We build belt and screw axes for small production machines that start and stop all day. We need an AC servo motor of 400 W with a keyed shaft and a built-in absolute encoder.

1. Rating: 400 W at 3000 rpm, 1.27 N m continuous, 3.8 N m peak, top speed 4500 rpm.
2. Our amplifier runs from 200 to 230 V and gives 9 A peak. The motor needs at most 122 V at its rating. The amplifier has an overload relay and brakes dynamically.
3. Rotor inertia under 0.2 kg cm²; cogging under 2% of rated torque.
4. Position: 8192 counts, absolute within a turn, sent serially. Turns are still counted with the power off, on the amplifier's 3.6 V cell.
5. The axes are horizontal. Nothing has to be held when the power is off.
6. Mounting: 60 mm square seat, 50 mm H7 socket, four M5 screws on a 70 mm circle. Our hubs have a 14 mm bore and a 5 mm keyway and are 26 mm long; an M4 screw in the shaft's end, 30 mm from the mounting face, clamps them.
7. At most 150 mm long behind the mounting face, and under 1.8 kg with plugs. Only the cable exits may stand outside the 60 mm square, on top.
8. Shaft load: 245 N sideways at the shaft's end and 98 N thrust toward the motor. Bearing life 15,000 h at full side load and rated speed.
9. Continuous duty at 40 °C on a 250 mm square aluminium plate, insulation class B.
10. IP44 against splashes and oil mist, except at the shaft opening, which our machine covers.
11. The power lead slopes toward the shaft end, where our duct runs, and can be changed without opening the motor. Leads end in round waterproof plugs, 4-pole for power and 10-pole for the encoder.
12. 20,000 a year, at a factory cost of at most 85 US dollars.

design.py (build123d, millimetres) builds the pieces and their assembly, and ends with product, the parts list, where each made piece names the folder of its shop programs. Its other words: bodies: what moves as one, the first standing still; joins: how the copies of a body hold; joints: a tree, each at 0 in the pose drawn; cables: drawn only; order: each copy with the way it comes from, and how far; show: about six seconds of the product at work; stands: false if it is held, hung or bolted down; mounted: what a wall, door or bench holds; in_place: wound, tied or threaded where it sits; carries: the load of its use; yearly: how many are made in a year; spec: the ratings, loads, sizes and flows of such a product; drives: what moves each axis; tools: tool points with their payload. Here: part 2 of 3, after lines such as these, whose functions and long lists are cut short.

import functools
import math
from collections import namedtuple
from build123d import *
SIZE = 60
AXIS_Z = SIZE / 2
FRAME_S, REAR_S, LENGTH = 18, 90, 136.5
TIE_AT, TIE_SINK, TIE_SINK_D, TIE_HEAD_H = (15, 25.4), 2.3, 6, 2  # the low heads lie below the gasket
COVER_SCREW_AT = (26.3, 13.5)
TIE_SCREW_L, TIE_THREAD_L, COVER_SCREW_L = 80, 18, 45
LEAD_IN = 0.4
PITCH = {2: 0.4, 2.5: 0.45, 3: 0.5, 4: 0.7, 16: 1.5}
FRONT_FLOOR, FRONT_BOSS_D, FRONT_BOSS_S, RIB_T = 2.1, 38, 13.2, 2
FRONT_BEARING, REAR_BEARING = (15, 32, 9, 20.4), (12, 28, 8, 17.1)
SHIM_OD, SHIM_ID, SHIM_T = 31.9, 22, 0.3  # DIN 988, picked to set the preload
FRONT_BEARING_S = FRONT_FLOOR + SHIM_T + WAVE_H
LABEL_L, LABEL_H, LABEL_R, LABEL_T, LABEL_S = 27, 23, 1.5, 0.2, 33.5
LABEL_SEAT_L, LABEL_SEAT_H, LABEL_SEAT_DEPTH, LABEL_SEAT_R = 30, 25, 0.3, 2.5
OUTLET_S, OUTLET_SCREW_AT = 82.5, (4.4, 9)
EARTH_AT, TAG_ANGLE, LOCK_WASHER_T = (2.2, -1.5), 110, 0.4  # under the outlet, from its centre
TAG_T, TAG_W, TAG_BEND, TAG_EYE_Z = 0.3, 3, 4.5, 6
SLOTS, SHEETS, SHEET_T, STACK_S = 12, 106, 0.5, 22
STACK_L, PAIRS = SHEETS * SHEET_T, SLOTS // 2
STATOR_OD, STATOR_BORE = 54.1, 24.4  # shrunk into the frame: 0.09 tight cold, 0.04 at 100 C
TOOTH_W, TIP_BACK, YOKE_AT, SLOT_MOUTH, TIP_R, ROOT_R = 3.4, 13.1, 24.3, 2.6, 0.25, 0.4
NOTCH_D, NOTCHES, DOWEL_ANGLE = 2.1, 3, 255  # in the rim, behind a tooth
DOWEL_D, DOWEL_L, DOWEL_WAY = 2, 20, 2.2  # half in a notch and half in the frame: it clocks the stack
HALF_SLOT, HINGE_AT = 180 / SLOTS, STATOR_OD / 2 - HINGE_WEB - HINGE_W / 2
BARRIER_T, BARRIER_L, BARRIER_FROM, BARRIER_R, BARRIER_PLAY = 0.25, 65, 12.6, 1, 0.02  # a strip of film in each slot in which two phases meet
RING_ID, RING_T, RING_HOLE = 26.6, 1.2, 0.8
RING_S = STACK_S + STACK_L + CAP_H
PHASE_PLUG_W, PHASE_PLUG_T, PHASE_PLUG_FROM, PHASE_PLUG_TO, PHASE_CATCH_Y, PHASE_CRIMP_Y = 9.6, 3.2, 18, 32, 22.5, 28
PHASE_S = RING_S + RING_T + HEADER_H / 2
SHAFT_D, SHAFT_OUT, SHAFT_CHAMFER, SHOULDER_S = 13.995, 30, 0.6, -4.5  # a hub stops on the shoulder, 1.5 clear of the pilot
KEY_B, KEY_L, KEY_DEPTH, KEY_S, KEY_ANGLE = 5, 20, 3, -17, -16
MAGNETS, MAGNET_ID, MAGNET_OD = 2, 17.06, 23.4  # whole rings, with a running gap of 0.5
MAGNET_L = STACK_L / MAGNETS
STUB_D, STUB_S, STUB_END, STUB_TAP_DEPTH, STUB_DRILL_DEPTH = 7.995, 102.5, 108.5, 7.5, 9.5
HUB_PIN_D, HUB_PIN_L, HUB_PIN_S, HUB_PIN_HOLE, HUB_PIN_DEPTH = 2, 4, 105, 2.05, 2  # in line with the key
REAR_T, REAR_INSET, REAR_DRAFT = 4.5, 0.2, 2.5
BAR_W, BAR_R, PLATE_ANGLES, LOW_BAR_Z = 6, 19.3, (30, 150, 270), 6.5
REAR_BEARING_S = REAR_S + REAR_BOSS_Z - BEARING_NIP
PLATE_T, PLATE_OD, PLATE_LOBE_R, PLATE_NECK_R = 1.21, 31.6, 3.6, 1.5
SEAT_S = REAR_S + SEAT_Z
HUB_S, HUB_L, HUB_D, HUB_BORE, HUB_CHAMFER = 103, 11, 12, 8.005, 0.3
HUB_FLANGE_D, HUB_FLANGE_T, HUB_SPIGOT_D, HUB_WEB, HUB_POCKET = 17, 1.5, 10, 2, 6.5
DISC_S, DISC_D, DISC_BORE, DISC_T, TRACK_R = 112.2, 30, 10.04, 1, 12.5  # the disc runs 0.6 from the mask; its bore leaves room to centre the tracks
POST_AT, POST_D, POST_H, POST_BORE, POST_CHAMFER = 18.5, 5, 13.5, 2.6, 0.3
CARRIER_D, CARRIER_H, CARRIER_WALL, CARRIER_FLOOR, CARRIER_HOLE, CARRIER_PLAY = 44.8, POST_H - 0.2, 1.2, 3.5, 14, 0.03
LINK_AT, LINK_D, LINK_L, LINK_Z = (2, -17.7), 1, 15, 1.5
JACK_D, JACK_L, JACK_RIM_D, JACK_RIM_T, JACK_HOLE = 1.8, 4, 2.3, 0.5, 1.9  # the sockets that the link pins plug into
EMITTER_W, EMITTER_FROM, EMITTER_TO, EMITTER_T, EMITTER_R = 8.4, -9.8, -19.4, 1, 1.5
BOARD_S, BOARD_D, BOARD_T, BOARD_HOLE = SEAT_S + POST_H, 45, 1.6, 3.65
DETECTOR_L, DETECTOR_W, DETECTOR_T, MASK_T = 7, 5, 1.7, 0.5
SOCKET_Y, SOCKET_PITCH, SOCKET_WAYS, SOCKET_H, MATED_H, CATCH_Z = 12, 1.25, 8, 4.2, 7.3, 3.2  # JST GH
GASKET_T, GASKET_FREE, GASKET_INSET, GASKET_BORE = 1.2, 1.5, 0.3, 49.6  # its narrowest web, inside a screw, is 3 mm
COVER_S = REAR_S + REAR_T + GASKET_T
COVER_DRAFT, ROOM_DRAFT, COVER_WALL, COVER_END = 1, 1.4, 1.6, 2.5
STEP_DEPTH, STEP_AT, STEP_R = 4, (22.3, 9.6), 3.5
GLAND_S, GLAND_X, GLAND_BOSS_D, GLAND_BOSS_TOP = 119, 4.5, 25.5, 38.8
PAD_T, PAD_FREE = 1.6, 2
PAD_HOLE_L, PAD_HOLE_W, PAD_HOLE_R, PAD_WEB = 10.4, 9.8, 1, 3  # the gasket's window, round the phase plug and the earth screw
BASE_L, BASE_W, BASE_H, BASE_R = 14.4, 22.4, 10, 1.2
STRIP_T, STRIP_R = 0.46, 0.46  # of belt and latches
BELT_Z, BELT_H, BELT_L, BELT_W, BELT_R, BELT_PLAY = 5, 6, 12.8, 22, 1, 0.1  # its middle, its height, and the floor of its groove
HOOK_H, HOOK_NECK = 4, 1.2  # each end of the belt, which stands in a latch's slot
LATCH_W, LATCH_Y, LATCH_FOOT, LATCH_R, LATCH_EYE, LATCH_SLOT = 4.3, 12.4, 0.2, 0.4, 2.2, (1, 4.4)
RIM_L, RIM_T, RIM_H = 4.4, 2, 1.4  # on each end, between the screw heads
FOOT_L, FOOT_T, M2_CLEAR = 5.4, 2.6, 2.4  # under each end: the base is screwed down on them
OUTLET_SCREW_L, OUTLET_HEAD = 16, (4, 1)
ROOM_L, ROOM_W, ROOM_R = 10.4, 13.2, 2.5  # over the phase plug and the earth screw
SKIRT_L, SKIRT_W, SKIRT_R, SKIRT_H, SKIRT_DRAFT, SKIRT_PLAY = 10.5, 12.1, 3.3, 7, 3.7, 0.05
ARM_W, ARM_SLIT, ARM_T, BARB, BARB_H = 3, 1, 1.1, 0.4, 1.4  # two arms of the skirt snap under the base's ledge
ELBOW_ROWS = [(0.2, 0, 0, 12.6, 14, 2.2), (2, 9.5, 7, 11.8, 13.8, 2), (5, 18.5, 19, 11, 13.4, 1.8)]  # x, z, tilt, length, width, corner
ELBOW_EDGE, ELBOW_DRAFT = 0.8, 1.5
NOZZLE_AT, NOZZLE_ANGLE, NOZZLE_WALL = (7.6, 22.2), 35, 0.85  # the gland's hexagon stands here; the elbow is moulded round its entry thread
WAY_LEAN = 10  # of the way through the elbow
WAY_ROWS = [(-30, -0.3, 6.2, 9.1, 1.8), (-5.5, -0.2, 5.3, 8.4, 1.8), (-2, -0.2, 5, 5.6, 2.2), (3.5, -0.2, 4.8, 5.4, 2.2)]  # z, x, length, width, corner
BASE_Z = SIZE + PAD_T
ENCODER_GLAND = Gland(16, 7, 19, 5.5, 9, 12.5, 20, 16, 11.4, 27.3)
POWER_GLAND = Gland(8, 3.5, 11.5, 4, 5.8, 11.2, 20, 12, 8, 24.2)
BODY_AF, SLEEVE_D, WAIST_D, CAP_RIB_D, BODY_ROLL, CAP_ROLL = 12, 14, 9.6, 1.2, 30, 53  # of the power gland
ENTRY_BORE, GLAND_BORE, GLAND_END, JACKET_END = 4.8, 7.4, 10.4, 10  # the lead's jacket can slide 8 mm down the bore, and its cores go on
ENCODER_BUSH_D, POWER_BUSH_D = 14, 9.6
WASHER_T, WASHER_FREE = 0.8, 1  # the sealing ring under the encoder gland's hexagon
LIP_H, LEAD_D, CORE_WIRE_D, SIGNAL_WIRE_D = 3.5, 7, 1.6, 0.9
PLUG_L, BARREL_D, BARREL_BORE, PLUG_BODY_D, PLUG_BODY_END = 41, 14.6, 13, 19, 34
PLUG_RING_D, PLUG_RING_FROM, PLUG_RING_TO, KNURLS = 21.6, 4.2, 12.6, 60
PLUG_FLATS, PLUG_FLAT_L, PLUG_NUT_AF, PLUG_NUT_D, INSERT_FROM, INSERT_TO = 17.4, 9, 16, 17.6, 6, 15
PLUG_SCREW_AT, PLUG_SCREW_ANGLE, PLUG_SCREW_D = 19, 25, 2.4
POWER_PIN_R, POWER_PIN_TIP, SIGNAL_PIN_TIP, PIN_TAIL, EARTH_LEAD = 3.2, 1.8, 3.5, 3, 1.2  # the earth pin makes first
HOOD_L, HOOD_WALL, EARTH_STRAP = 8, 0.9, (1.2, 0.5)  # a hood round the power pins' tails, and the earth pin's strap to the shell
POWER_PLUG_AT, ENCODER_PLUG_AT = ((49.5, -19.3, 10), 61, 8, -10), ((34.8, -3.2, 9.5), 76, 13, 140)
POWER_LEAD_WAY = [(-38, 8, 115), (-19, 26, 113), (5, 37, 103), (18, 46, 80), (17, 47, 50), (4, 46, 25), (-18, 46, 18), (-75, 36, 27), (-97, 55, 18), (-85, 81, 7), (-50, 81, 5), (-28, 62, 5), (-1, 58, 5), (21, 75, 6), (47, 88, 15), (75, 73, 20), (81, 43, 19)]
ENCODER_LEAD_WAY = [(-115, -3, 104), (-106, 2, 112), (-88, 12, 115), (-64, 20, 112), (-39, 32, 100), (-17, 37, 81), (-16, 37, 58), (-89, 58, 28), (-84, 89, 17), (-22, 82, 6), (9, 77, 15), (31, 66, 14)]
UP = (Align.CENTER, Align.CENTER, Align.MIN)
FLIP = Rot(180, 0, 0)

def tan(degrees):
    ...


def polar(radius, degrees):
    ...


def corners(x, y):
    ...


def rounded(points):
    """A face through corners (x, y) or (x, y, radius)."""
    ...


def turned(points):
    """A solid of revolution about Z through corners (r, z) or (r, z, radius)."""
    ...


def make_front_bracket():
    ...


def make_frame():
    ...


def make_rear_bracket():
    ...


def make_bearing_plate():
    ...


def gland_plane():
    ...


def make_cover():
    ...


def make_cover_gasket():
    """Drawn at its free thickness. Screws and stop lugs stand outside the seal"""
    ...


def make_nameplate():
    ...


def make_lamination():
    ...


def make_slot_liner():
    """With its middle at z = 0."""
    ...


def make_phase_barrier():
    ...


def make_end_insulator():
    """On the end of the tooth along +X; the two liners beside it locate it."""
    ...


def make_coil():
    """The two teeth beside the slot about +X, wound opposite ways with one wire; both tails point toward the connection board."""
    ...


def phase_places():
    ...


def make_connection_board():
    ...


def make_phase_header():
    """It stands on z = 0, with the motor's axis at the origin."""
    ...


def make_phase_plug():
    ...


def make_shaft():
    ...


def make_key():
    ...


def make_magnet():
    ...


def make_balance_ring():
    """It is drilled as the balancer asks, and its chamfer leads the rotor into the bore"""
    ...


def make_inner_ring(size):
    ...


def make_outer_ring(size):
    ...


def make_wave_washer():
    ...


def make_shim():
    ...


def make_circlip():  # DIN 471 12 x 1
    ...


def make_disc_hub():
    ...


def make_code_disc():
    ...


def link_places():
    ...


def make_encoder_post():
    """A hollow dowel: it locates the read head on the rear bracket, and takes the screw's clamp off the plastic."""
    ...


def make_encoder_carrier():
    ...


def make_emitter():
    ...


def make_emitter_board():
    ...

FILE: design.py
def make_encoder_board():
    with BuildPart() as board:
        with BuildSketch():
            Circle(BOARD_D / 2)
            with Locations((POST_AT, 0), (-POST_AT, 0)):
                Circle(BOARD_HOLE / 2, mode=Mode.SUBTRACT)
            with Locations(*link_places()):
                Circle(JACK_HOLE / 2, mode=Mode.SUBTRACT)
        extrude(amount=BOARD_T)
    return board.part


def make_link_socket():
    """Its rim, with the lead-in, lies under the board."""
    pin, r, rim = LINK_D / 2, JACK_D / 2, JACK_RIM_D / 2
    return turned([(pin, 0), (pin + LEAD_IN, -JACK_RIM_T), (rim, -JACK_RIM_T), (rim, 0), (r, 0), (r, JACK_L), (0, JACK_L), (0, JACK_L - 0.3), (pin, JACK_L - 0.3)])


def make_detector():
    with BuildPart() as detector:
        Box(DETECTOR_L, DETECTOR_W, DETECTOR_T, align=UP)
        with Locations((0, 0, DETECTOR_T)):
            Box(DETECTOR_L - 2.4, DETECTOR_W - 2, 1, mode=Mode.SUBTRACT)
    return detector.part


def make_slit_mask():
    with BuildPart() as mask:
        Box(DETECTOR_L - 1, DETECTOR_W - 0.6, MASK_T, align=UP)
    return mask.part


def signal_plug_section(play):
    with BuildSketch() as section:
        Rectangle(SOCKET_WAYS * SOCKET_PITCH + 1.2 + play, 2.6 + play)
        with Locations((0, 1.5)):  # key
            Rectangle(4 + play, 0.6 + play)
    return section.sketch


def make_signal_socket():
    mouth = Plane.XY.offset(1.4) * signal_plug_section(0.1)
    with BuildPart() as socket:
        Box(SOCKET_WAYS * SOCKET_PITCH + 3.2, 4.4, SOCKET_H, align=UP)
        extrude(mouth, amount=SOCKET_H, mode=Mode.SUBTRACT)
        with Locations((0, 2, CATCH_Z + 0.05)):  # window for the plug's barb
            Box(2.4, 1, 1.4, align=(Align.CENTER, Align.CENTER, Align.MAX), mode=Mode.SUBTRACT)
    return socket.part


def make_signal_plug():
    section = Plane.XY.offset(1.4) * signal_plug_section(0)
    barb = Plane.YZ * rounded([(1.8, CATCH_Z - 1.1), (2.2, CATCH_Z - 0.2), (2.2, CATCH_Z), (1.8, CATCH_Z)])
    with BuildPart() as plug:
        extrude(section, amount=MATED_H - 1.4)
        extrude(barb, amount=1, both=True)
        with Locations((0, 0, MATED_H)):
            with GridLocations(SOCKET_PITCH, 0, SOCKET_WAYS, 1):
                Box(1, 1, 2, mode=Mode.SUBTRACT)
    return plug.part


# ---------------------------------------------------------------- power outlet, glands and plugs


def make_outlet_gasket():  # drawn at its free thickness
    with BuildPart() as gasket:
        with BuildSketch():
            RectangleRounded(PAD_HOLE_L + 2 * PAD_WEB, PAD_HOLE_W + 2 * PAD_WEB, PAD_HOLE_R + 2)
            RectangleRounded(PAD_HOLE_L, PAD_HOLE_W, PAD_HOLE_R, mode=Mode.SUBTRACT)
        extrude(amount=PAD_FREE)
    return gasket.part


@functools.cache
def outlet_base_skin():
    groove = BELT_H + 2 * BELT_PLAY
    with BuildPart() as skin:
        with BuildSketch():
            RectangleRounded(BASE_L, BASE_W, BASE_R)
        extrude(amount=BASE_H)
        with BuildSketch(Plane.XY.offset(BELT_Z)):  # the belt's groove, between two rails
            Rectangle(2 * BASE_L, 2 * BASE_W)
            RectangleRounded(BELT_L, BELT_W, BELT_R, mode=Mode.SUBTRACT)
        extrude(amount=groove / 2, both=True, mode=Mode.SUBTRACT)
        with BuildSketch(Plane.XY.offset(BASE_H)):  # rims; the screw heads lie beside them
            with GridLocations(0, BASE_W - RIM_T, 1, 2):
                Rectangle(RIM_L, RIM_T)
        extrude(amount=RIM_H, taper=5)
        with BuildSketch():  # feet, outside the gasket
            with GridLocations(0, BASE_W - FOOT_T, 1, 2):
                Rectangle(FOOT_L, FOOT_T)
        extrude(amount=-PAD_T, taper=5)
    return skin.part


def skirt(play):
    """The elbow's skirt below z = 0, or with play, its socket"""
    with BuildPart() as solid:
        with BuildSketch():
            RectangleRounded(SKIRT_L + 2 * play, SKIRT_W + 2 * play, SKIRT_R + play)
        extrude(amount=-SKIRT_H, taper=SKIRT_DRAFT)
    return solid.part


def outlet_base_room():  # under the ledge
    with BuildPart() as room:
        with BuildSketch(Plane.XY.offset(BASE_H - SKIRT_H)):
            RectangleRounded(ROOM_L, ROOM_W, ROOM_R)
        extrude(amount=SKIRT_H - BASE_H, taper=-5)
    return room.part


def make_outlet_base():
    with BuildPart() as base:
        add(outlet_base_skin())
        add([Pos(0, 0, BASE_H) * skirt(SKIRT_PLAY), outlet_base_room()], mode=Mode.SUBTRACT)
        with Locations(*corners(*OUTLET_SCREW_AT)):
            Cylinder(M2_CLEAR / 2, BASE_H, align=UP, mode=Mode.SUBTRACT)
    return base.part


def make_outlet_belt():
    """Round the front and both ends of the base, with its middle at z = 0. Each end is bent out as a hook."""
    t, front, side, hook = STRIP_T, BELT_L / 2, BELT_W / 2, -OUTLET_SCREW_AT[0] + LATCH_SLOT[0] / 2
    outer = [(front + t, side + t, BELT_R + t), (hook, side + t, STRIP_R), (hook, LATCH_Y)]
    inner = [(hook - t, LATCH_Y), (hook - t, side, STRIP_R + t), (front, side, BELT_R)]
    other = lambda points: [(x, -y, *radius) for x, y, *radius in reversed(points)]
    section = rounded([*outer, *inner, *other(inner), *other(outer)])
    with BuildPart() as belt:
        extrude(section, amount=BELT_H / 2, both=True)
        with Locations((hook + HOOK_NECK, 0)):  # the hooks are narrower than the belt
            with Locations((0, 0, (HOOK_H + BELT_H) / 2), (0, 0, -(HOOK_H + BELT_H) / 2)):
                Box(BELT_L, 2 * BASE_W, BELT_H, align=(Align.MAX, Align.CENTER, Align.CENTER), mode=Mode.SUBTRACT)
    return belt.part


def make_outlet_latch():
    """Its eye lies under a rear screw, at the origin. Its leg hangs over the belt's end, and the slot takes the hook."""
    t, out, foot, (slot_w, slot_h) = STRIP_T, LATCH_Y - OUTLET_SCREW_AT[1], LATCH_FOOT - BASE_H, LATCH_SLOT
    section = Plane.YZ * rounded([(0, 0), (out - t, 0, STRIP_R), (out - t, foot), (out, foot), (out, t, STRIP_R + t), (0, t)])
    with BuildPart() as latch:
        extrude(section, amount=LATCH_W / 2, both=True)
        fillet(latch.faces().sort_by(Axis.Z)[0].edges().filter_by(Axis.Y), LATCH_R)
        Cylinder(LATCH_W / 2, t, align=UP)
        Cylinder(LATCH_EYE / 2, t, align=UP, mode=Mode.SUBTRACT)
        with BuildSketch(Plane.XZ.offset(-out)):
            with Locations((0, BELT_Z - BASE_H)):
                RectangleRounded(slot_w, slot_h, 0.2)
        extrude(amount=t, mode=Mode.SUBTRACT)
    return latch.part


def nozzle_plane():
    along = polar(1, NOZZLE_ANGLE)
    return Plane(origin=(NOZZLE_AT[0], 0, NOZZLE_AT[1]), x_dir=(0, 1, 0), z_dir=(along[0], 0, along[1]))


def way_plane():
    """At the gland's inner end, with Z along the way."""
    return Plane(Location(nozzle_plane().offset(-POWER_GLAND.length).origin, (0, WAY_LEAN, 0)))


def gland_entry():
    r, end = POWER_GLAND.thread / 2, -POWER_GLAND.length
    return turned([(0, end), (r - 0.6, end), (r, end + 0.6), (r, 0), (0, 0)])


def elbow_skin():
    sections, neck, back = [], POWER_GLAND.thread / 2 + NOZZLE_WALL, -POWER_GLAND.length - NOZZLE_WALL
    for x, z, tilt, length, width, corner in ELBOW_ROWS:
        a, b, crown = length / 2, width / 2, width / 2 * tan(ELBOW_DRAFT)
        outline = rounded([(a, 0), (a - crown, b, corner), (crown - a, b, corner), (-a, 0), (crown - a, -b, corner), (a - crown, -b, corner)])
        sections.append(Location((x, 0, z), (0, tilt, 0)) * outline)
    foot = SKIRT_W / 2 - SKIRT_H * tan(SKIRT_DRAFT)
    barb = Plane.YZ * rounded([(foot - ARM_T, -SKIRT_H), (foot + BARB, -SKIRT_H), (foot + BARB, -SKIRT_H - 0.3), (foot - 0.2, -SKIRT_H - BARB_H), (foot - ARM_T, -SKIRT_H - BARB_H)])
    _, x, length, width, _ = WAY_ROWS[-1]
    with BuildPart() as skin:
        loft(sections)
        fillet(skin.faces().sort_by(Axis.Z)[-1].edges(), ELBOW_EDGE)
        with Locations(nozzle_plane()):  # the neck, behind the gland's hexagon
            add(turned([(0, 0), (neck, 0), (neck, back, 1.6), (0, back)]))
        with Locations(way_plane() * Pos(x, 0)):  # the wall behind the way
            add(turned([(0, -3), (width / 2 + NOZZLE_WALL, -3), (length / 2 + NOZZLE_WALL + 0.1, 2.4, 0.8), (0, 2.4)]))
        split(bisect_by=nozzle_plane(), keep=Keep.BOTTOM)
        add(skirt(0))
        extrude(barb, amount=ARM_W / 2, both=True)
        extrude(mirror(barb, Plane.XZ, mode=Mode.PRIVATE), amount=ARM_W / 2, both=True)
    return skin.part


def elbow_way():
    """From under the skirt up to the gland's inner end"""
    with BuildPart() as way:
        for z, x, length, width, corner in WAY_ROWS:
            with BuildSketch(way_plane().offset(z)):
                with Locations((x, 0)):
                    RectangleRounded(length, width, corner)
        loft(ruled=True)
        split(bisect_by=nozzle_plane().offset(-POWER_GLAND.length), keep=Keep.BOTTOM)
    return way.part


def make_outlet_elbow():
    with BuildPart() as elbow:
        add(elbow_skin())
        add([elbow_way(), nozzle_plane() * gland_entry()], mode=Mode.SUBTRACT)
        with Locations((0, 0, -SKIRT_H)):  # slits that free the two arms
            with GridLocations(ARM_W + ARM_SLIT, 0, 2, 1):
                Box(ARM_SLIT, BASE_W, SKIRT_H, align=UP, mode=Mode.SUBTRACT)
    return elbow.part


def hexagon(across, low, high, bevel=0.6):
    """A hexagon with its corners chamfered."""
    r, corner = across / 2, across * 0.57
    with BuildPart() as solid:
        with BuildSketch(Plane.XY.offset(low)):
            RegularPolygon(r, 6, major_radius=False)
        extrude(amount=high - low)
        add(turned([(0, low), (r, low), (corner, low + bevel), (corner, high - bevel), (r, high), (0, high)]), mode=Mode.INTERSECT)
    return solid.part


def make_gland_body(g):
    r, neck, way = g.thread / 2, g.neck / 2, min(g.thread / 2 - 1.5, LEAD_D / 2 + 0.5)
    with BuildPart() as body:
        add(hexagon(g.across, WASHER_T, g.body_top))
        add(turned([(0, -g.length), (r - 0.6, -g.length), (r, 0.6 - g.length), (r, WASHER_T), (neck, g.body_top), (neck, g.hex_top - 2), (0, g.hex_top - 2)]))
        add(turned([(0, -g.length), (way, -g.length), (way, g.body_top), (ENCODER_BUSH_D / 2, g.body_top), (ENCODER_BUSH_D / 2, g.hex_top), (0, g.hex_top)]), mode=Mode.SUBTRACT)
    return body.part


def power_gland_skin():
    g, waist, nose = POWER_GLAND, WAIST_D / 2, POWER_GLAND.neck / 2
    with BuildPart() as skin:
        add(hexagon(BODY_AF, 0, g.body_top, 0.2))
        add(gland_entry())
        add(turned([(0, g.body_top), (waist, g.body_top), (waist, g.foot), (nose, g.foot), (nose, GLAND_END - 0.6), (nose - 0.6, GLAND_END), (0, GLAND_END)]))
    return skin.part


def make_power_gland_body():
    entry, bore, end = ENTRY_BORE / 2, GLAND_BORE / 2, -POWER_GLAND.length
    with BuildPart() as body:
        add(power_gland_skin())
        add(turned([(0, end), (entry, end), (entry, 0.7), (bore, 2), (bore, GLAND_END), (0, GLAND_END)]), mode=Mode.SUBTRACT)
    return body.part


def make_power_gland_cap():
    """A short round sleeve, and long flats with a rib on each corner."""
    g, sleeve, bush = POWER_GLAND, SLEEVE_D / 2, POWER_BUSH_D / 2
    flat, nose, throat, top = g.across / 2, g.neck / 2, g.throat / 2, g.height - LIP_H
    with BuildPart() as cap:
        add(hexagon(g.across, g.hex_foot - 1, g.hex_top))
        with Locations((0, 0, g.hex_foot - 1)), PolarLocations(flat * 1.15 - CAP_RIB_D / 2 + 0.2, 6):
            add(turned([(0, 0), (CAP_RIB_D / 2, 0), (CAP_RIB_D / 2, g.hex_top - g.hex_foot + 0.2, 0.4), (0, g.hex_top - g.hex_foot + 0.2)]))
        add(turned([(0, g.foot), (sleeve, g.foot, 0.5), (sleeve, g.hex_foot, 0.5), (flat - 0.2, g.hex_foot + 0.4), (flat - 0.2, g.hex_top), (throat + 0.6, top), (0, top)]))
        add(turned([(0, g.foot), (nose, g.foot), (nose, GLAND_END), (bush, GLAND_END + 0.8), (bush, g.hex_top), (throat, top), (0, top)]), mode=Mode.SUBTRACT)
    return cap.part


def make_gland_washer(g):  # drawn at its free thickness
    return turned([(g.thread / 2, 0), (g.across / 2 - 0.1, 0), (g.across / 2 - 0.1, WASHER_FREE), (g.thread / 2, WASHER_FREE)])


def make_gland_seal(g, d, foot):
    """The rubber bush, with its flared lip standing out of the cap."""
    r, throat = LEAD_D / 2, g.throat / 2
    return turned([(r, foot), (d / 2, foot), (d / 2, g.hex_top), (throat, g.height - LIP_H), (throat + 1, g.height), (throat + 0.2, g.height), (r, g.height - LIP_H - 0.5)])


def make_gland_cap(g, bush_d, thread_top):
    r, rim, neck, throat, top = g.across / 2, g.across * 0.575, g.neck / 2, g.throat / 2, g.height - LIP_H
    with BuildPart() as cap:
        add(hexagon(g.across, g.hex_foot - 0.6, g.hex_top))
        add(turned([(0, g.foot), (rim, g.foot, 0.6), (rim, g.hex_foot, 0.6), (r - 0.2, g.hex_foot), (r - 0.2, g.hex_top), (throat + 0.8, top), (0, top)]))
        add(turned([(0, g.foot), (neck, g.foot), (neck, thread_top), (bush_d / 2, thread_top + 1), (bush_d / 2, g.hex_top), (throat, top), (0, top)]), mode=Mode.SUBTRACT)
    return cap.part


def make_plug_shell():
    barrel, body, bore, c = BARREL_D / 2, PLUG_BODY_D / 2, BARREL_BORE / 2, 0.3
    with BuildPart() as shell:
        add(turned([(bore, 0), (barrel - c, 0), (barrel, c), (barrel, PLUG_RING_TO - 3), (body - 1, PLUG_RING_TO - 3), (body - 1, PLUG_RING_TO + 0.4), (body, PLUG_RING_TO + 0.4), (body, PLUG_BODY_END - 8), (body - 0.5, PLUG_BODY_END, 0.6), (bore - 1, PLUG_BODY_END), (bore - 1, INSERT_TO), (bore, INSERT_TO)]))
        with Locations((0, 0, PLUG_BODY_END - PLUG_FLAT_L)):  # spanner flats
            with GridLocations(PLUG_FLATS + 4, 0, 2, 1):
                Box(4, PLUG_BODY_D, PLUG_FLAT_L, align=UP, mode=Mode.SUBTRACT)
        with Locations(Rot(0, 0, PLUG_SCREW_ANGLE) * Pos(0, -body, PLUG_SCREW_AT)):  # the sunk head of the set screw that locks the shell
            Cylinder(PLUG_SCREW_D / 2, 0.8, rotation=(90, 0, 0), mode=Mode.SUBTRACT)
            Box(PLUG_SCREW_D - 0.4, 1.8, 0.4, mode=Mode.SUBTRACT)
    return shell.part


def make_plug_ring():
    r, bore, c = PLUG_RING_D / 2, PLUG_BODY_D / 2, 0.6
    with BuildPart() as ring:
        with BuildSketch(Plane.XY.offset(PLUG_RING_FROM)):  # straight knurl
            Polygon(*[polar(r - 0.35 * (k % 2), k * 180 / KNURLS) for k in range(2 * KNURLS)], align=None)
        extrude(amount=PLUG_RING_TO - PLUG_RING_FROM)
        add(turned([(bore, PLUG_RING_FROM), (r - c, PLUG_RING_FROM), (r + 0.1, PLUG_RING_FROM + c), (r + 0.1, PLUG_RING_TO - c), (r - c, PLUG_RING_TO), (bore - 1, PLUG_RING_TO), (bore - 1, PLUG_RING_TO - 2), (bore, PLUG_RING_TO - 2)]), mode=Mode.INTERSECT)
    return ring.part


def make_plug_nut():
    r, way, spigot = PLUG_NUT_D / 2, LEAD_D / 2 + 0.05, BARREL_BORE / 2 - 1
    with BuildPart() as nut:
        with BuildSketch(Plane.XY.offset(PLUG_BODY_END - 6)):
            RegularPolygon(PLUG_NUT_AF / 2, 6, major_radius=False, rotation=30)
        extrude(amount=PLUG_L - PLUG_BODY_END + 6)
        add(turned([(way, PLUG_BODY_END - 6), (spigot, PLUG_BODY_END - 6), (spigot, PLUG_BODY_END), (r - 0.5, PLUG_BODY_END), (r, PLUG_BODY_END + 0.5), (r, PLUG_L - 0.8), (r - 1.2, PLUG_L), (way + 0.8, PLUG_L), (way, PLUG_L - 2)]), mode=Mode.INTERSECT)
    return nut.part


def plug_pins(count):
    """Diameter and places of the pins; the power plug's first is the earth."""
    if count == 4:
        return 1.6, [polar(POWER_PIN_R, 45 + 90 * k) for k in range(4)]
    return 1, [polar(4.4, 45 * k) for k in range(8)] + [(-1.5, 0), (1.5, 0)]


def make_plug_insert(count):
    d, places = plug_pins(count)
    with BuildPart() as insert:
        with BuildSketch(Plane.XY.offset(INSERT_FROM)):
            Circle(BARREL_BORE / 2)
            with Locations(*places):
                Circle(d / 2, mode=Mode.SUBTRACT)
        extrude(amount=INSERT_TO - INSERT_FROM)
        if count == 4:
            with BuildSketch(Plane.XY.offset(INSERT_TO)):  # the hood, open only at the earth pin's strap
                Circle(BARREL_BORE / 2 - 1)
                Circle(BARREL_BORE / 2 - 1 - HOOD_WALL, mode=Mode.SUBTRACT)
                Rectangle(BARREL_BORE / 2, EARTH_STRAP[0] + 0.2, rotation=45, align=(Align.MIN, Align.CENTER), mode=Mode.SUBTRACT)
            extrude(amount=HOOD_L)
    return insert.part


def make_plug_pin(count, tip):
    r = plug_pins(count)[0] / 2
    return turned([(0, tip), (r, tip, 0.9 * r), (r, INSERT_TO + PIN_TAIL), (0, INSERT_TO + PIN_TAIL)])


def make_earth_pin():
    """Its strap, along +X, bears on the shell's bore and so earths shell and ring"""
    with BuildPart() as pin:
        add(make_plug_pin(4, POWER_PIN_TIP - EARTH_LEAD))
        with BuildSketch(Plane.XY.offset(INSERT_TO + 0.5)):
            with Locations((-POWER_PIN_R, 0)):
                Circle(BARREL_BORE / 2 - 1)
            Rectangle(BARREL_BORE, EARTH_STRAP[0], align=(Align.MIN, Align.CENTER), mode=Mode.INTERSECT)
        extrude(amount=EARTH_STRAP[1])
    return pin.part


# ---------------------------------------------------------------- fasteners


def screw_shank(d, length):
    return turned([(0, 0), (d / 2, 0), (d / 2, 0.12 * d - length), (0.38 * d, -length), (0, -length)])


def make_cap_screw(d, length, high=None):  # ISO 4762, or with a low head, DIN 7984
    head, key, high = 5.5, 2 if high else 2.5, high or d
    with BuildPart() as screw:
        add(screw_shank(d, length))
        add(turned([(0, 0), (head / 2, 0), (head / 2, high - 0.1 * d), (head / 2 - 0.08 * d, high), (0, high)]))
        with BuildSketch(Plane.XY.offset(high)):
            RegularPolygon(key / 2, 6, major_radius=False)
        extrude(amount=-0.55 * high, mode=Mode.SUBTRACT)
    return screw.part


def make_pan_screw(d, length):  # ISO 7045; the M2 has a low head
    head, high = {2: OUTLET_HEAD, 2.5: (5, 2.1), 3: (5.6, 2.4)}[d]
    with BuildPart() as screw:
        add(screw_shank(d, length))
        add(turned([(0, 0), (head / 2, 0), (head / 2, high, 0.5 * high), (0, high)]))
        with BuildSketch(Plane.XY.offset(high)):
            Rectangle(0.55 * head, 0.12 * head)
            Rectangle(0.12 * head, 0.55 * head)
        extrude(amount=-0.55 * high, mode=Mode.SUBTRACT)
    return screw.part


def make_pin(d, length):
    with BuildPart() as pin:
        Cylinder(d / 2, length, align=UP)
        chamfer(pin.edges().filter_by(GeomType.CIRCLE), 0.2)
    return pin.part


def make_lock_washer():  # DIN 6797 A 3.2, pressed flat
    with BuildPart() as washer:
        with BuildSketch():
            Circle(6 / 2)
            Circle(3.2 / 2, mode=Mode.SUBTRACT)
            with PolarLocations(6 / 2, 6):
                Rectangle(1.4, 1, mode=Mode.SUBTRACT)
        extrude(amount=LOCK_WASHER_T)
    return washer.part


def make_earth_tag():
    with BuildPart() as tag:
        with BuildSketch():
            Circle(5.5 / 2)
            Rectangle(TAG_BEND + TAG_T / 2, TAG_W, align=(Align.MIN, Align.CENTER))
            Circle(3.2 / 2, mode=Mode.SUBTRACT)
        extrude(amount=TAG_T)
        with BuildSketch(Plane.YZ.offset(TAG_BEND - TAG_T / 2)):  # the tail, bent up
            Rectangle(TAG_W, TAG_EYE_Z, align=(Align.CENTER, Align.MIN))
            with Locations((0, TAG_EYE_Z)):
                Circle(TAG_W / 2)
                Circle(1.4 / 2, mode=Mode.SUBTRACT)
        extrude(amount=TAG_T)
    return tag.part


# ---------------------------------------------------------------- places

AXIS = Location(Plane(origin=(0, 0, AXIS_Z), x_dir=(0, -1, 0), z_dir=(-1, 0, 0)))


def at(station, x=0.0, y=0.0, turn=0.0):
    return AXIS * Location((x, y, station), (0, 0, turn))


def plug_place(tip, heading, rise, roll):
    level, up = polar(1, rise)
    return Location(Plane(origin=tip, x_dir=(*polar(1, heading - 90), 0), z_dir=(*polar(level, heading), up))) * Rot(0, 0, roll)


OUTLET_PLACE, ELBOW_PLACE = Pos(-OUTLET_S, 0, SIZE), Pos(-OUTLET_S, 0, BASE_Z + BASE_H)
POWER_GLAND_PLACE = ELBOW_PLACE * Location(nozzle_plane())
ENCODER_GLAND_PLACE = at(COVER_S) * Location(gland_plane()) * Rot(0, 0, 25)
POWER_PLUG_PLACE, ENCODER_PLUG_PLACE = plug_place(*POWER_PLUG_AT), plug_place(*ENCODER_PLUG_AT)
TAG_PLACE = OUTLET_PLACE * Location((*EARTH_AT, LOCK_WASHER_T), (0, 0, TAG_ANGLE))
SOCKET_PLACE = at(BOARD_S + BOARD_T, 0, SOCKET_Y)
TEETH = [(2 * k + 1) * HALF_SLOT for k in range(SLOTS)]

if __name__ == "__main__":
    lamination, liner, coil, insulator, magnet, link = make_lamination(), make_slot_liner(), make_coil(), make_end_insulator(), make_magnet(), make_pin(LINK_D, LINK_L)
    tie_screw, cover_screw, short_screw, board_screw, outlet_screw = make_cap_screw(3, TIE_SCREW_L, TIE_HEAD_H), make_pan_screw(3, COVER_SCREW_L), make_pan_screw(3, 6), make_pan_screw(2.5, 25), make_pan_screw(2, OUTLET_SCREW_L)
    balance_ring, post, jack, barrier, latch = make_balance_ring(), make_encoder_post(), make_link_socket(), make_phase_barrier(), make_outlet_latch()
    shell, ring, nut, power_pin, signal_pin = make_plug_shell(), make_plug_ring(), make_plug_nut(), make_plug_pin(4, POWER_PIN_TIP), make_plug_pin(10, SIGNAL_PIN_TIP)
    assembly = Compound(children=[
        at(FRAME_S) * make_frame(),  # Frame-1
        at(0) * make_front_bracket(),  # Front bracket-1
        at(REAR_S) * make_rear_bracket(),  # Rear bracket-1
        *[at(REAR_S + REAR_T - TIE_SINK, *p) * tie_screw for p in corners(*TIE_AT)],  # Tie screw
        *[at(STACK_S + k * SHEET_T) * lamination for k in range(SHEETS)],  # Lamination
        *[at(STACK_S + STACK_L / 2, turn=a + side * HALF_SLOT) * Rot(90 - 90 * side, 0, 0) * liner for a in TEETH for side in (1, -1)],  # Slot liner
        *[at(s, turn=a) * Rot(flip, 0, 0) * insulator for s, flip in ((STACK_S, 180), (STACK_S + STACK_L, 0)) for a in TEETH],  # End insulator
        *[at(STACK_S + STACK_L / 2, turn=k * 360 / PAIRS) * coil for k in range(PAIRS)],  # Coil
        *[at(STACK_S + STACK_L / 2, turn=(k + 0.5) * 360 / PAIRS) * Location(((YOKE_AT + BARRIER_FROM) / 2, BARRIER_T / 2, 0), (90, 0, 0)) * barrier for k in range(PAIRS)],  # Phase barrier

        at(STACK_S + STACK_L - DOWEL_L, *polar(STATOR_OD / 2, DOWEL_ANGLE)) * make_pin(DOWEL_D, DOWEL_L),  # Stator dowel-1
        at(RING_S) * make_connection_board(),  # Connection board-1
        at(RING_S + RING_T) * make_phase_header(),  # Phase header-1
        at(RING_S + RING_T) * make_phase_plug(),  # Phase plug-1
        at(0, turn=KEY_ANGLE) * make_shaft(),  # Shaft-1
        at(KEY_S, turn=KEY_ANGLE) * Pos(round(SHAFT_D) / 2 - KEY_DEPTH, 0, 0) * Rot(0, 90, 0) * make_key(),  # Key-1
        *[at(STACK_S + k * MAGNET_L) * magnet for k in range(MAGNETS)],  # Magnet
        at(STACK_S) * FLIP * balance_ring,  # Balance ring-1
        at(STACK_S + STACK_L) * balance_ring,  # Balance ring-2
        at(HUB_PIN_S, turn=KEY_ANGLE) * Pos(round(STUB_D) / 2 - HUB_PIN_DEPTH, 0, 0) * Rot(0, 90, 0) * make_pin(HUB_PIN_D, HUB_PIN_L),  # Hub pin-1
        at(FRONT_FLOOR) * make_shim(),  # Shim-1
        at(FRONT_FLOOR + SHIM_T) * make_wave_washer(),  # Wave washer-1
        at(FRONT_BEARING_S) * make_inner_ring(FRONT_BEARING),  # Front bearing inner ring-1
        at(FRONT_BEARING_S) * make_outer_ring(FRONT_BEARING),  # Front bearing outer ring-1
        at(REAR_BEARING_S) * make_inner_ring(REAR_BEARING),  # Rear bearing inner ring-1
        at(REAR_BEARING_S) * make_outer_ring(REAR_BEARING),  # Rear bearing outer ring-1
        at(REAR_BEARING_S + REAR_BEARING[2]) * make_circlip(),  # Circlip-1
        at(REAR_BEARING_S - PLATE_T) * make_bearing_plate(),  # Bearing plate-1
        *[at(REAR_BEARING_S - PLATE_T, *polar(BAR_R, a)) * FLIP * short_screw for a in PLATE_ANGLES],  # Plate screw
        TAG_PLACE * make_earth_tag(),  # Earth tag-1
        TAG_PLACE * Pos(0, 0, -LOCK_WASHER_T) * make_lock_washer(),  # Earth washer-1
        TAG_PLACE * Pos(0, 0, TAG_T) * make_pan_screw(3, 4),  # Earth screw-1
        at(SEAT_S) * make_encoder_carrier(),  # Encoder carrier-1
        *[at(SEAT_S, x) * post for x in (POST_AT, -POST_AT)],  # Encoder post
        at(SEAT_S + CARRIER_FLOOR, 0, -TRACK_R) * make_emitter(),  # Emitter-1
        at(SEAT_S + CARRIER_FLOOR - EMITTER_T) * make_emitter_board(),  # Emitter board-1
        *[at(SEAT_S + LINK_Z, *p) * link for p in link_places()],  # Link pin
        *[at(BOARD_S, *p) * jack for p in link_places()],  # Link socket
        at(HUB_S, turn=KEY_ANGLE) * make_disc_hub(),  # Disc hub-1
        at(DISC_S) * make_code_disc(),  # Code disc-1
        at(STUB_END + HUB_WEB) * make_cap_screw(3, 8),  # Hub screw-1
        at(BOARD_S) * make_encoder_board(),  # Encoder board-1
        at(BOARD_S, 0, -TRACK_R) * FLIP * make_detector(),  # Detector-1
        at(BOARD_S - DETECTOR_T - MASK_T, 0, -TRACK_R) * make_slit_mask(),  # Slit mask-1
        *[at(BOARD_S + BOARD_T, x) * board_screw for x in (POST_AT, -POST_AT)],  # Board screw
        SOCKET_PLACE * make_signal_socket(),  # Signal socket-1
        SOCKET_PLACE * make_signal_plug(),  # Signal plug-1
        at(COVER_S - GASKET_FREE) * make_cover_gasket(),  # Cover gasket-1
        at(COVER_S) * make_cover(),  # Cover-1
        *[at(LENGTH - STEP_DEPTH, *p) * cover_screw for p in corners(*COVER_SCREW_AT)],  # Cover screw
        ENCODER_GLAND_PLACE * make_gland_body(ENCODER_GLAND),  # Encoder gland body-1
        ENCODER_GLAND_PLACE * make_gland_washer(ENCODER_GLAND),  # Encoder gland washer-1
        ENCODER_GLAND_PLACE * make_gland_seal(ENCODER_GLAND, ENCODER_BUSH_D, ENCODER_GLAND.body_top),  # Encoder gland seal-1
        ENCODER_GLAND_PLACE * Rot(0, 0, 35) * make_gland_cap(ENCODER_GLAND, ENCODER_BUSH_D, ENCODER_GLAND.hex_top - 1.5),  # Encoder gland cap-1
        OUTLET_PLACE * Pos(0, 0, PAD_T - PAD_FREE) * make_outlet_gasket(),  # Outlet gasket-1
        OUTLET_PLACE * Pos(0, 0, PAD_T) * make_outlet_base(),  # Outlet base-1
        OUTLET_PLACE * Pos(0, 0, PAD_T + BELT_Z) * make_outlet_belt(),  # Outlet belt-1
        *[ELBOW_PLACE * Location((x, y), 180 * (y < 0)) * latch for x, y in corners(*OUTLET_SCREW_AT) if x < 0],  # Outlet latch
        ELBOW_PLACE * make_outlet_elbow(),  # Outlet elbow-1
        *[ELBOW_PLACE * Pos(x, y, STRIP_T * (x < 0)) * outlet_screw for x, y in corners(*OUTLET_SCREW_AT)],  # Outlet screw
        POWER_GLAND_PLACE * Rot(0, 0, BODY_ROLL) * make_power_gland_body(),  # Power gland body-1
        POWER_GLAND_PLACE * make_gland_seal(POWER_GLAND, POWER_BUSH_D, GLAND_END),  # Power gland seal-1
        POWER_GLAND_PLACE * Rot(0, 0, CAP_ROLL) * make_power_gland_cap(),  # Power gland cap-1
        POWER_PLUG_PLACE * shell,  # Power plug shell-1
        POWER_PLUG_PLACE * ring,  # Power plug ring-1
        POWER_PLUG_PLACE * nut,  # Power plug nut-1
        POWER_PLUG_PLACE * make_plug_insert(4),  # Power plug insert-1
        *[POWER_PLUG_PLACE * Pos(p) * power_pin for p in plug_pins(4)[1][1:]],  # Power plug pin
        POWER_PLUG_PLACE * Location(plug_pins(4)[1][0], 45) * make_earth_pin(),  # Power plug earth pin-1
        ENCODER_PLUG_PLACE * shell,  # Encoder plug shell-1
        ENCODER_PLUG_PLACE * ring,  # Encoder plug ring-1
        ENCODER_PLUG_PLACE * nut,  # Encoder plug nut-1
        ENCODER_PLUG_PLACE * make_plug_insert(10),  # Encoder plug insert-1
        *[ENCODER_PLUG_PLACE * Pos(p) * signal_pin for p in plug_pins(10)[1]],  # Encoder plug pin
        at(LABEL_S, SIZE / 2 - LABEL_SEAT_DEPTH) * Rot(0, 90, 0) * make_nameplate(),  # Nameplate-1
    ])


# ---------------------------------------------------------------- product


def copies(name, count):
    return [f"{name}-{k + 1}" for k in range(count)]


def made(folder, material, finish, **more):
    return {"folder": folder, "material": material, "finish": finish, **more}


def bought(name, material, finish, grams, **more):
    return {"bought": name, "material": material, "finish": finish, "grams": grams, **more}


def male_thread(d, length, plain=0):
    return [{"male": True, "d": d, "pitch": PITCH[d], "from": [0, 0, -plain], "to": [0, 0, -length]}]


def way_point(place, point, direction):
    """A cable's point and direction, given in a piece's coordinates."""
    here = (place * Pos(point)).position
    return ["stator", [round(v, 2) for v in here], [round(v, 3) for v in ((place * Pos(point) * Pos(direction)).position - here).normalized()]]


def lead(gland_place, gland, jacket_end, way, plug):
    """A jacketed lead from inside its gland, through the points of its way, into its plug."""
    start, mouth = way_point(gland_place, (0, 0, jacket_end), (0, 0, 1)), way_point(gland_place, (0, 0, gland.height - LIP_H), (0, 0, 1))
    entry, end = way_point(plug, (0, 0, PLUG_L - 1), (0, 0, -1)), way_point(plug, (0, 0, INSERT_TO + PIN_TAIL), (0, 0, -1))
    curve = Edge.make_spline([mouth[1], *way, entry[1]], tangents=[mouth[2], entry[2]], scale=False)
    steps = round(curve.length / 15)
    middle = [way_point(Location(), curve @ (k / steps), curve % (k / steps)) for k in range(1, steps)]
    return {"d": LEAD_D, "finish": "black plastic", "through": [start, mouth, *middle, entry, end]}


def power_core(k, colour):
    """Core k of the power lead: earth first, to its tag, then the phases, to their plug."""
    across, along = polar(1.2, (-45, 225, 135, 45)[k])
    points = [way_point(POWER_GLAND_PLACE, (across, along, z), (0, 0, -1)) for z in (JACKET_END, 1.5 - POWER_GLAND.length)]
    points += [way_point(ELBOW_PLACE * Location(way_plane()), (-0.6 - along, across, z), (0, 0, -1)) for z in (-3.5, -14)]
    if k == 0:
        points += [way_point(TAG_PLACE, (TAG_BEND - 1, 0, TAG_EYE_Z), (0, 0, -1))]
    else:
        points += [way_point(AXIS, (phase_places()[k - 1][0], PHASE_CRIMP_Y, PHASE_S), (0, -1, 0))]
    return {"d": CORE_WIRE_D, "finish": f"{colour} plastic", "through": points}


def signal_core(k, colour):
    """Core k of the encoder lead. Its loop lets the cover be lifted clear before the plug is pulled."""
    x, bend, top = (k - (SOCKET_WAYS - 1) / 2) * SOCKET_PITCH, 3.2, BOARD_S + BOARD_T + MATED_H
    inside, down, up, end_wall = at(COVER_S) * Location(gland_plane()), (0, -1, 0), (0, 1, 0), LENGTH - COVER_END - 1.5
    points = [way_point(inside, (0.55 * x, 0.6 * (-1) ** k, z), (0, 0, -1)) for z in (ENCODER_GLAND.body_top + 0.5, -ENCODER_GLAND.length)]
    loop = [((x + GLAND_X / 2, 23.5, GLAND_S + 6.5), (-0.3, 0, 1)), ((x, 16.5, end_wall), down), ((x, -12, end_wall), down), ((x, -12 - bend, end_wall - bend), (0, 0, -1))]
    loop += [((x, -12, end_wall - 2 * bend), up), ((x, SOCKET_Y - bend, top + bend), up), ((x, SOCKET_Y, top), (0, 0, -1))]
    return {"d": SIGNAL_WIRE_D, "finish": f"{colour} plastic", "through": points + [way_point(AXIS, *step) for step in loop]}


FRONT, REAR, ABOVE = [1, 0, 0], [-1, 0, 0], [0, 0, 1]


def put(names, way, travel):
    return {"put": [names] if isinstance(names, str) else names, "from": way, "travel": travel}


ENCODER_GLAND_NAME = "cable gland M16 x 1.5 with flared bush, cable 5 to 8 mm, nylon, IP67"
POWER_GLAND_NAME = "cable gland with flared bush and short reduced entry M8 x 1.25, cable 5 to 7 mm, nylon, IP67"
POWER_PLUG_NAME = "round waterproof cable plug RM15, 3 pins and a leading earth pin bonded to the shell, 350 V 10 A, with cord clamp"
ENCODER_PLUG_NAME = "round waterproof cable plug RM15, 10 pins, 350 V 5 A, with cord clamp"
SHEET_NAMES, LINER_NAMES, CAP_NAMES, COIL_NAMES = copies("Lamination", SHEETS), copies("Slot liner", 2 * SLOTS), copies("End insulator", 2 * SLOTS), copies("Coil", PAIRS)
COIL_OF_TOOTH = [COIL_NAMES[(k + 1) // 2 % PAIRS] for k in range(SLOTS)]
BARRIER_NAMES, LATCH_NAMES = copies("Phase barrier", PAIRS), copies("Outlet latch", 2)
ON_CORE = ["Balance ring-1", *copies("Magnet", MAGNETS), "Balance ring-2"]
KEY_SIDE = [0, -polar(1, KEY_ANGLE)[0], polar(1, KEY_ANGLE)[1]]
LOCKED_SCREWS = [("Tie screw", 4, "Front bracket-1"), ("Plate screw", 3, "Rear bracket-1"), ("Board screw", 2, "Rear bracket-1"), ("Cover screw", 4, "Rear bracket-1"), ("Outlet screw", 4, "Frame-1")]
GLAND_PARTS, PLUG_PARTS = ("body", "washer", "seal", "cap"), ("shell", "ring", "nut", "insert")

product = {
    "name": "AC servo motor 400 W, 60 mm flange",
    "yearly": 20000,
    "pieces": {
        "Frame": made("frame", "aluminium 6063-T6", "#14181c paint"),
        "Front bracket": made("front_bracket", "aluminium A380", "#14181c paint"),  # mounting face and pilot are turned bright after painting
        "Rear bracket": made("rear_bracket", "aluminium A380", "#14181c paint"),
        "Cover": made("cover", "aluminium A380", "#14181c paint"),
        "Cover gasket": made("cover_gasket", "rubber NBR", "black rubber"),
        "Lamination": made("lamination", "electrical steel M400-50A", "grey steel"),
        "Slot liner": made("slot_liner", "PET", "white plastic"),
        "Phase barrier": made("phase_barrier", "PET", "white plastic"),
        "End insulator": made("end_insulator", "PBT-GF30 V0", "#e4dcc4 plastic"),
        "Coil": bought("enamelled copper winding wire 0.425 mm, grade 2, class 200, 2 x 116 turns wound in place", "copper", "copper", 40),  # only the wire is bought: the maker winds it
        "Stator dowel": {"bought": f"ISO2338 {DOWEL_D}x{DOWEL_L}"},
        "Connection board": made("connection_board", "FR4", "green plastic"),
        "Phase header": bought("Micro-Fit 3.0 connector, board socket, right angle, 3 ways, keyed, 600 V 8.5 A, 125 C", "PA6", "black plastic", 0.6),
        "Phase plug": bought("Micro-Fit 3.0 connector, cable plug with crimp terminals, 3 ways, keyed, 600 V 8.5 A, 125 C", "PA6", "white plastic", 0.6),
        "Shaft": made("shaft", "steel C45", "bright steel"),
        "Key": bought("parallel key DIN6885 A 5 x 5 x 20, steel C45", "steel C45", "bright steel", 3.7),
        "Magnet": bought("radially oriented NdFeB ring magnet N42SH, 23.4 x 17.06 x 26.5, 10 poles, nickel plated", "NdFeB", "nickel", 40),
        "Balance ring": made("balance_ring", "aluminium 6061-T6", "aluminium"),
        "Hub pin": {"bought": f"ISO2338 {HUB_PIN_D}x{HUB_PIN_L}"},
        "Wave washer": bought("wave spring washer for bearing 6201, 31.6 x 26.4 x 0.4, free height 2.6, 50 N at 1.6", "spring steel", "bright steel", 0.74, flexible=True),
        "Shim": bought("shim washer DIN 988 22 x 32 x 0.3", "spring steel", "bright steel", 1),
        "Front bearing inner ring": {"bought": "BEARING 6002"},
        "Front bearing outer ring": {"bought": "BEARING 6002"},
        "Rear bearing inner ring": {"bought": "BEARING 6001"},
        "Rear bearing outer ring": {"bought": "BEARING 6001"},
        "Circlip": bought("shaft circlip DIN 471 12 x 1, groove 11.5 x 1.1", "spring steel", "blackened spring steel", 0.5),
        "Bearing plate": made("bearing_plate", "steel DC01", "zinc steel"),
        "Earth tag": bought("solder tag M3, tail bent up 90 deg", "brass", "tin", 0.1),
        "Earth washer": bought("toothed lock washer DIN 6797 A 3.2", "spring steel", "zinc steel", 0.05),
        "Encoder carrier": made("encoder_carrier", "PBT-GF30", "black plastic"),
        "Encoder post": made("encoder_post", "brass C360", "brass"),
        "Emitter": bought("infrared LED with collimating lens, TO-46, 850 nm, 1.5 V 50 mA 0.08 W, 125 C", "glass", "clear", 0.3),
        "Emitter board": made("emitter_board", "FR4", "green plastic"),
        "Link pin": bought("board-to-board terminal pin 1 x 15, gold-plated brass", "brass", "gold", 0.1),
        "Link socket": bought("solder-in pin receptacle with spring contact, for 1 mm pins", "brass", "gold", 0.07),
        "Disc hub": made("disc_hub", "aluminium 6061-T6", "aluminium"),
        "Code disc": bought("encoder code disc 30 x 10 x 1, chrome on glass, 64 and 63 lines", "glass", "clear", 1.6),
        "Encoder board": made("encoder_board", "FR4", "green plastic"),
        "Detector": bought("photodiode array for optical encoders, four differential pairs and a monitor diode, 7 x 5, 125 C", "epoxy", "#b89a50 plastic", 0.1),
        "Slit mask": bought("encoder slit mask 6 x 4.4 x 0.5, chrome on glass", "glass", "clear", 0.03),
        "Signal socket": bought("JST GH socket BM08B, 8 ways, keyed", "PA6", "#e4dcc4 plastic", 0.3),
        "Signal plug": bought("JST GH plug GHR-08V, 8 ways, keyed", "PA6", "white plastic", 0.2),
        "Outlet gasket": made("outlet_gasket", "rubber NBR", "black rubber"),
        "Outlet base": made("outlet_base", "aluminium A380", "aluminium"),
        "Outlet belt": made("outlet_belt", "stainless steel 304", "grey steel"),
        "Outlet latch": made("outlet_latch", "stainless steel 304", "stainless steel"),
        "Outlet elbow": made("outlet_elbow", "PA6-GF30 V0", "black plastic"),
        "Encoder gland body": bought(ENCODER_GLAND_NAME, "PA6", "black plastic", 3.3, threads=male_thread(*ENCODER_GLAND[:2])),
        "Encoder gland washer": bought(ENCODER_GLAND_NAME, "rubber NBR", "black rubber", 0.1),
        "Encoder gland seal": bought(ENCODER_GLAND_NAME, "rubber NBR", "black rubber", 2.6),
        "Encoder gland cap": bought(ENCODER_GLAND_NAME, "PA6", "black plastic", 2.1),
        "Power gland body": bought(POWER_GLAND_NAME, "PA6", "black plastic", 0.8),
        "Power gland seal": bought(POWER_GLAND_NAME, "rubber NBR", "black rubber", 0.5),
        "Power gland cap": bought(POWER_GLAND_NAME, "PA6", "black plastic", 0.8),
        "Power plug shell": bought(POWER_PLUG_NAME, "zinc", "nickel", 34),
        "Power plug ring": bought(POWER_PLUG_NAME, "brass", "nickel", 8),
        "Power plug nut": bought(POWER_PLUG_NAME, "brass", "chrome", 15),
        "Power plug insert": bought(POWER_PLUG_NAME, "PBT", "black plastic", 2),
        "Power plug pin": bought(POWER_PLUG_NAME, "brass", "brass", 0.3),
        "Power plug earth pin": bought(POWER_PLUG_NAME, "brass", "brass", 0.3),
        "Encoder plug shell": bought(ENCODER_PLUG_NAME, "zinc", "nickel", 34),
        "Encoder plug ring": bought(ENCODER_PLUG_NAME, "brass", "nickel", 8),
        "Encoder plug nut": bought(ENCODER_PLUG_NAME, "brass", "chrome", 15),
        "Encoder plug insert": bought(ENCODER_PLUG_NAME, "PBT", "black plastic", 2),
        "Encoder plug pin": bought(ENCODER_PLUG_NAME, "brass", "brass", 0.12),
        "Nameplate": made("nameplate", "PET", "#ece8d4 plastic"),
        "Tie screw": bought("low head cap screw DIN 7984 M3 x 80, class 8.8", "steel", "blackened steel", 4.8, threads=male_thread(3, TIE_SCREW_L, TIE_SCREW_L - TIE_THREAD_L)),
        "Cover screw": bought("cross-recessed pan head screw DIN 7985 M3 x 45", "steel", "zinc steel", 2.8, threads=male_thread(3, COVER_SCREW_L)),
        "Plate screw": {"bought": "ISO7045 M3x6"},
        "Earth screw": {"bought": "ISO7045 M3x4"},
        "Hub screw": {"bought": "ISO4762 M3x8"},
        "Board screw": {"bought": "ISO7045 M2.5x25"},
        "Outlet screw": bought("cross-recessed low pan head screw M2 x 16", "steel", "blackened steel", 0.45, threads=male_thread(2, OUTLET_SCREW_L)),
    },
    "bodies": {
        "stator": ["Frame-1"],
        "rotor": ["Shaft-1", "Key-1", *ON_CORE, "Hub pin-1", "Front bearing inner ring-1", "Rear bearing inner ring-1", "Circlip-1", "Disc hub-1", "Code disc-1", "Hub screw-1"],
    },
    "joins": [
        *[[sheet, "Frame-1", "press"] for sheet in SHEET_NAMES],  # the frame is heated to 180 C and shrinks on
        *[[a, b, "glue"] for a, b in zip(SHEET_NAMES, SHEET_NAMES[1:])],  # bonding varnish
        ["Stator dowel-1", "Frame-1", "glue"],
        *[[cap, SHEET_NAMES[0 if k < SLOTS else -1], "glue"] for k, cap in enumerate(CAP_NAMES)],  # the impregnating resin bonds insulators, liners, barriers, coils and board
        *[[liner, COIL_OF_TOOTH[k // 2], "glue"] for k, liner in enumerate(LINER_NAMES)],
        *[[barrier, coil, "glue"] for barrier, coil in zip(BARRIER_NAMES, COIL_NAMES)],
        *[[coil, cap, "tie"] for coil, cap in zip(COIL_OF_TOOTH, CAP_NAMES[SLOTS:])],  # wound round the tooth and both insulators
        *[[part, "Connection board-1", "solder"] for part in (*COIL_NAMES, "Phase header-1")],
        ["Phase plug-1", "Phase header-1", "snap"],
        *[[ring, "Shaft-1", "glue"] for ring in ON_CORE],  # silicone adhesive, laid in beads and cured at 120 C, so that a hot shaft does not stretch the magnets
        ["Hub pin-1", "Shaft-1", "glue"],  # retaining compound: the hole is too shallow to ream
        ["Key-1", "Shaft-1", "press"],
        ["Front bearing inner ring-1", "Shaft-1", "press"],
        ["Rear bearing inner ring-1", "Shaft-1", "press"],
        ["Circlip-1", "Shaft-1", "snap"],
        ["Code disc-1", "Disc hub-1", "glue"],
        ["Hub screw-1", "Shaft-1", "glue"],  # removable thread lock; the pin takes the hub's torque
        *[[post, "Encoder carrier-1", "glue"] for post in copies("Encoder post", 2)],
        ["Emitter-1", "Emitter board-1", "solder"],
        ["Emitter-1", "Encoder carrier-1", "glue"],
        *[[pin, "Emitter board-1", "solder"] for pin in copies("Link pin", 2)],
        *[[jack, "Encoder board-1", "solder"] for jack in copies("Link socket", 2)],
        ["Detector-1", "Encoder board-1", "solder"],
        ["Slit mask-1", "Detector-1", "glue"],
        ["Signal socket-1", "Encoder board-1", "solder"],
        ["Signal plug-1", "Signal socket-1", "snap"],
        ["Outlet elbow-1", "Outlet base-1", "snap"],  # its skirt is also bedded in epoxy, which seals the socket
        ["Outlet elbow-1", "Power gland body-1", "overmould"],
        *[[screw, nut, "glue"] for name, count, nut in LOCKED_SCREWS for screw in copies(name, count)],  # removable thread lock, which also seals the through holes
        ["Nameplate-1", "Frame-1", "glue"],
    ],
    "joints": [{"name": "shaft", "type": "hinge", "on": "stator", "moves": "rotor", "at": [0, 0, AXIS_Z], "axis": FRONT}],
    # All six coils drive both magnet rings; the rated torque holds to 3000 rpm, and the top speed is 4500 rpm
    "drives": [{"joint": "shaft", "by": ["Coil-1", "Magnet-1"], "rated": 1.27, "peak": 3.8, "speed": 18000, "brake": False}],
    # The shaft carries no payload, but a belt's pull of 245 N at its end
    "tools": [{"on": "Shaft-1", "at": [SHAFT_OUT, 0, AXIS_Z], "payload_kg": 25}],
    # The amplifier stands in a cabinet of its own, with the fuses and the overload relay; its stop input cuts the drive and brakes it dynamically.
    # Motor: 122 V three-phase, 2.7 A, 9 A peak, from the amplifier by the 4-pin plug, 0.75 mm2 cores and the phase plug to the connection board; earth to its own screw in the frame.
    # 1.9 ohm a phase; the rated torque takes 2.55 A (9 A/mm2) and 50 W in the hot copper: about 110 C in the winding at 40 C, on a 250 mm plate, against class B's 130 C.
    # Encoder: 5 V, 50 mA, and the 3.6 V backup cell, from the amplifier by the 10-pin plug to the signal plug; two RS-422 pairs; shield. Its chips are 125 C grades, and it reports its temperature.
    # The encoder board makes 3.3 V for its chips, and holds the emitter's light steady, at about 12 mA, through the two link pins; on the cell it reads in pulses.
    # The cores of each lead run on inside its jacket to the plug's pins
    "cables": [
        lead(POWER_GLAND_PLACE, POWER_GLAND, JACKET_END, POWER_LEAD_WAY, POWER_PLUG_PLACE),
        lead(ENCODER_GLAND_PLACE, ENCODER_GLAND, ENCODER_GLAND.body_top + 0.5, ENCODER_LEAD_WAY, ENCODER_PLUG_PLACE),
        *[power_core(k, colour) for k, colour in enumerate(("green", "red", "white", "black"))],
        *[signal_core(k, colour) for k, colour in enumerate(("red", "black", "orange", "blue", "white", "yellow", "brown", "grey"))],
    ],
    "order": [
        put("Frame-1", ABOVE, 70),
        put("Stator dowel-1", REAR, 40),
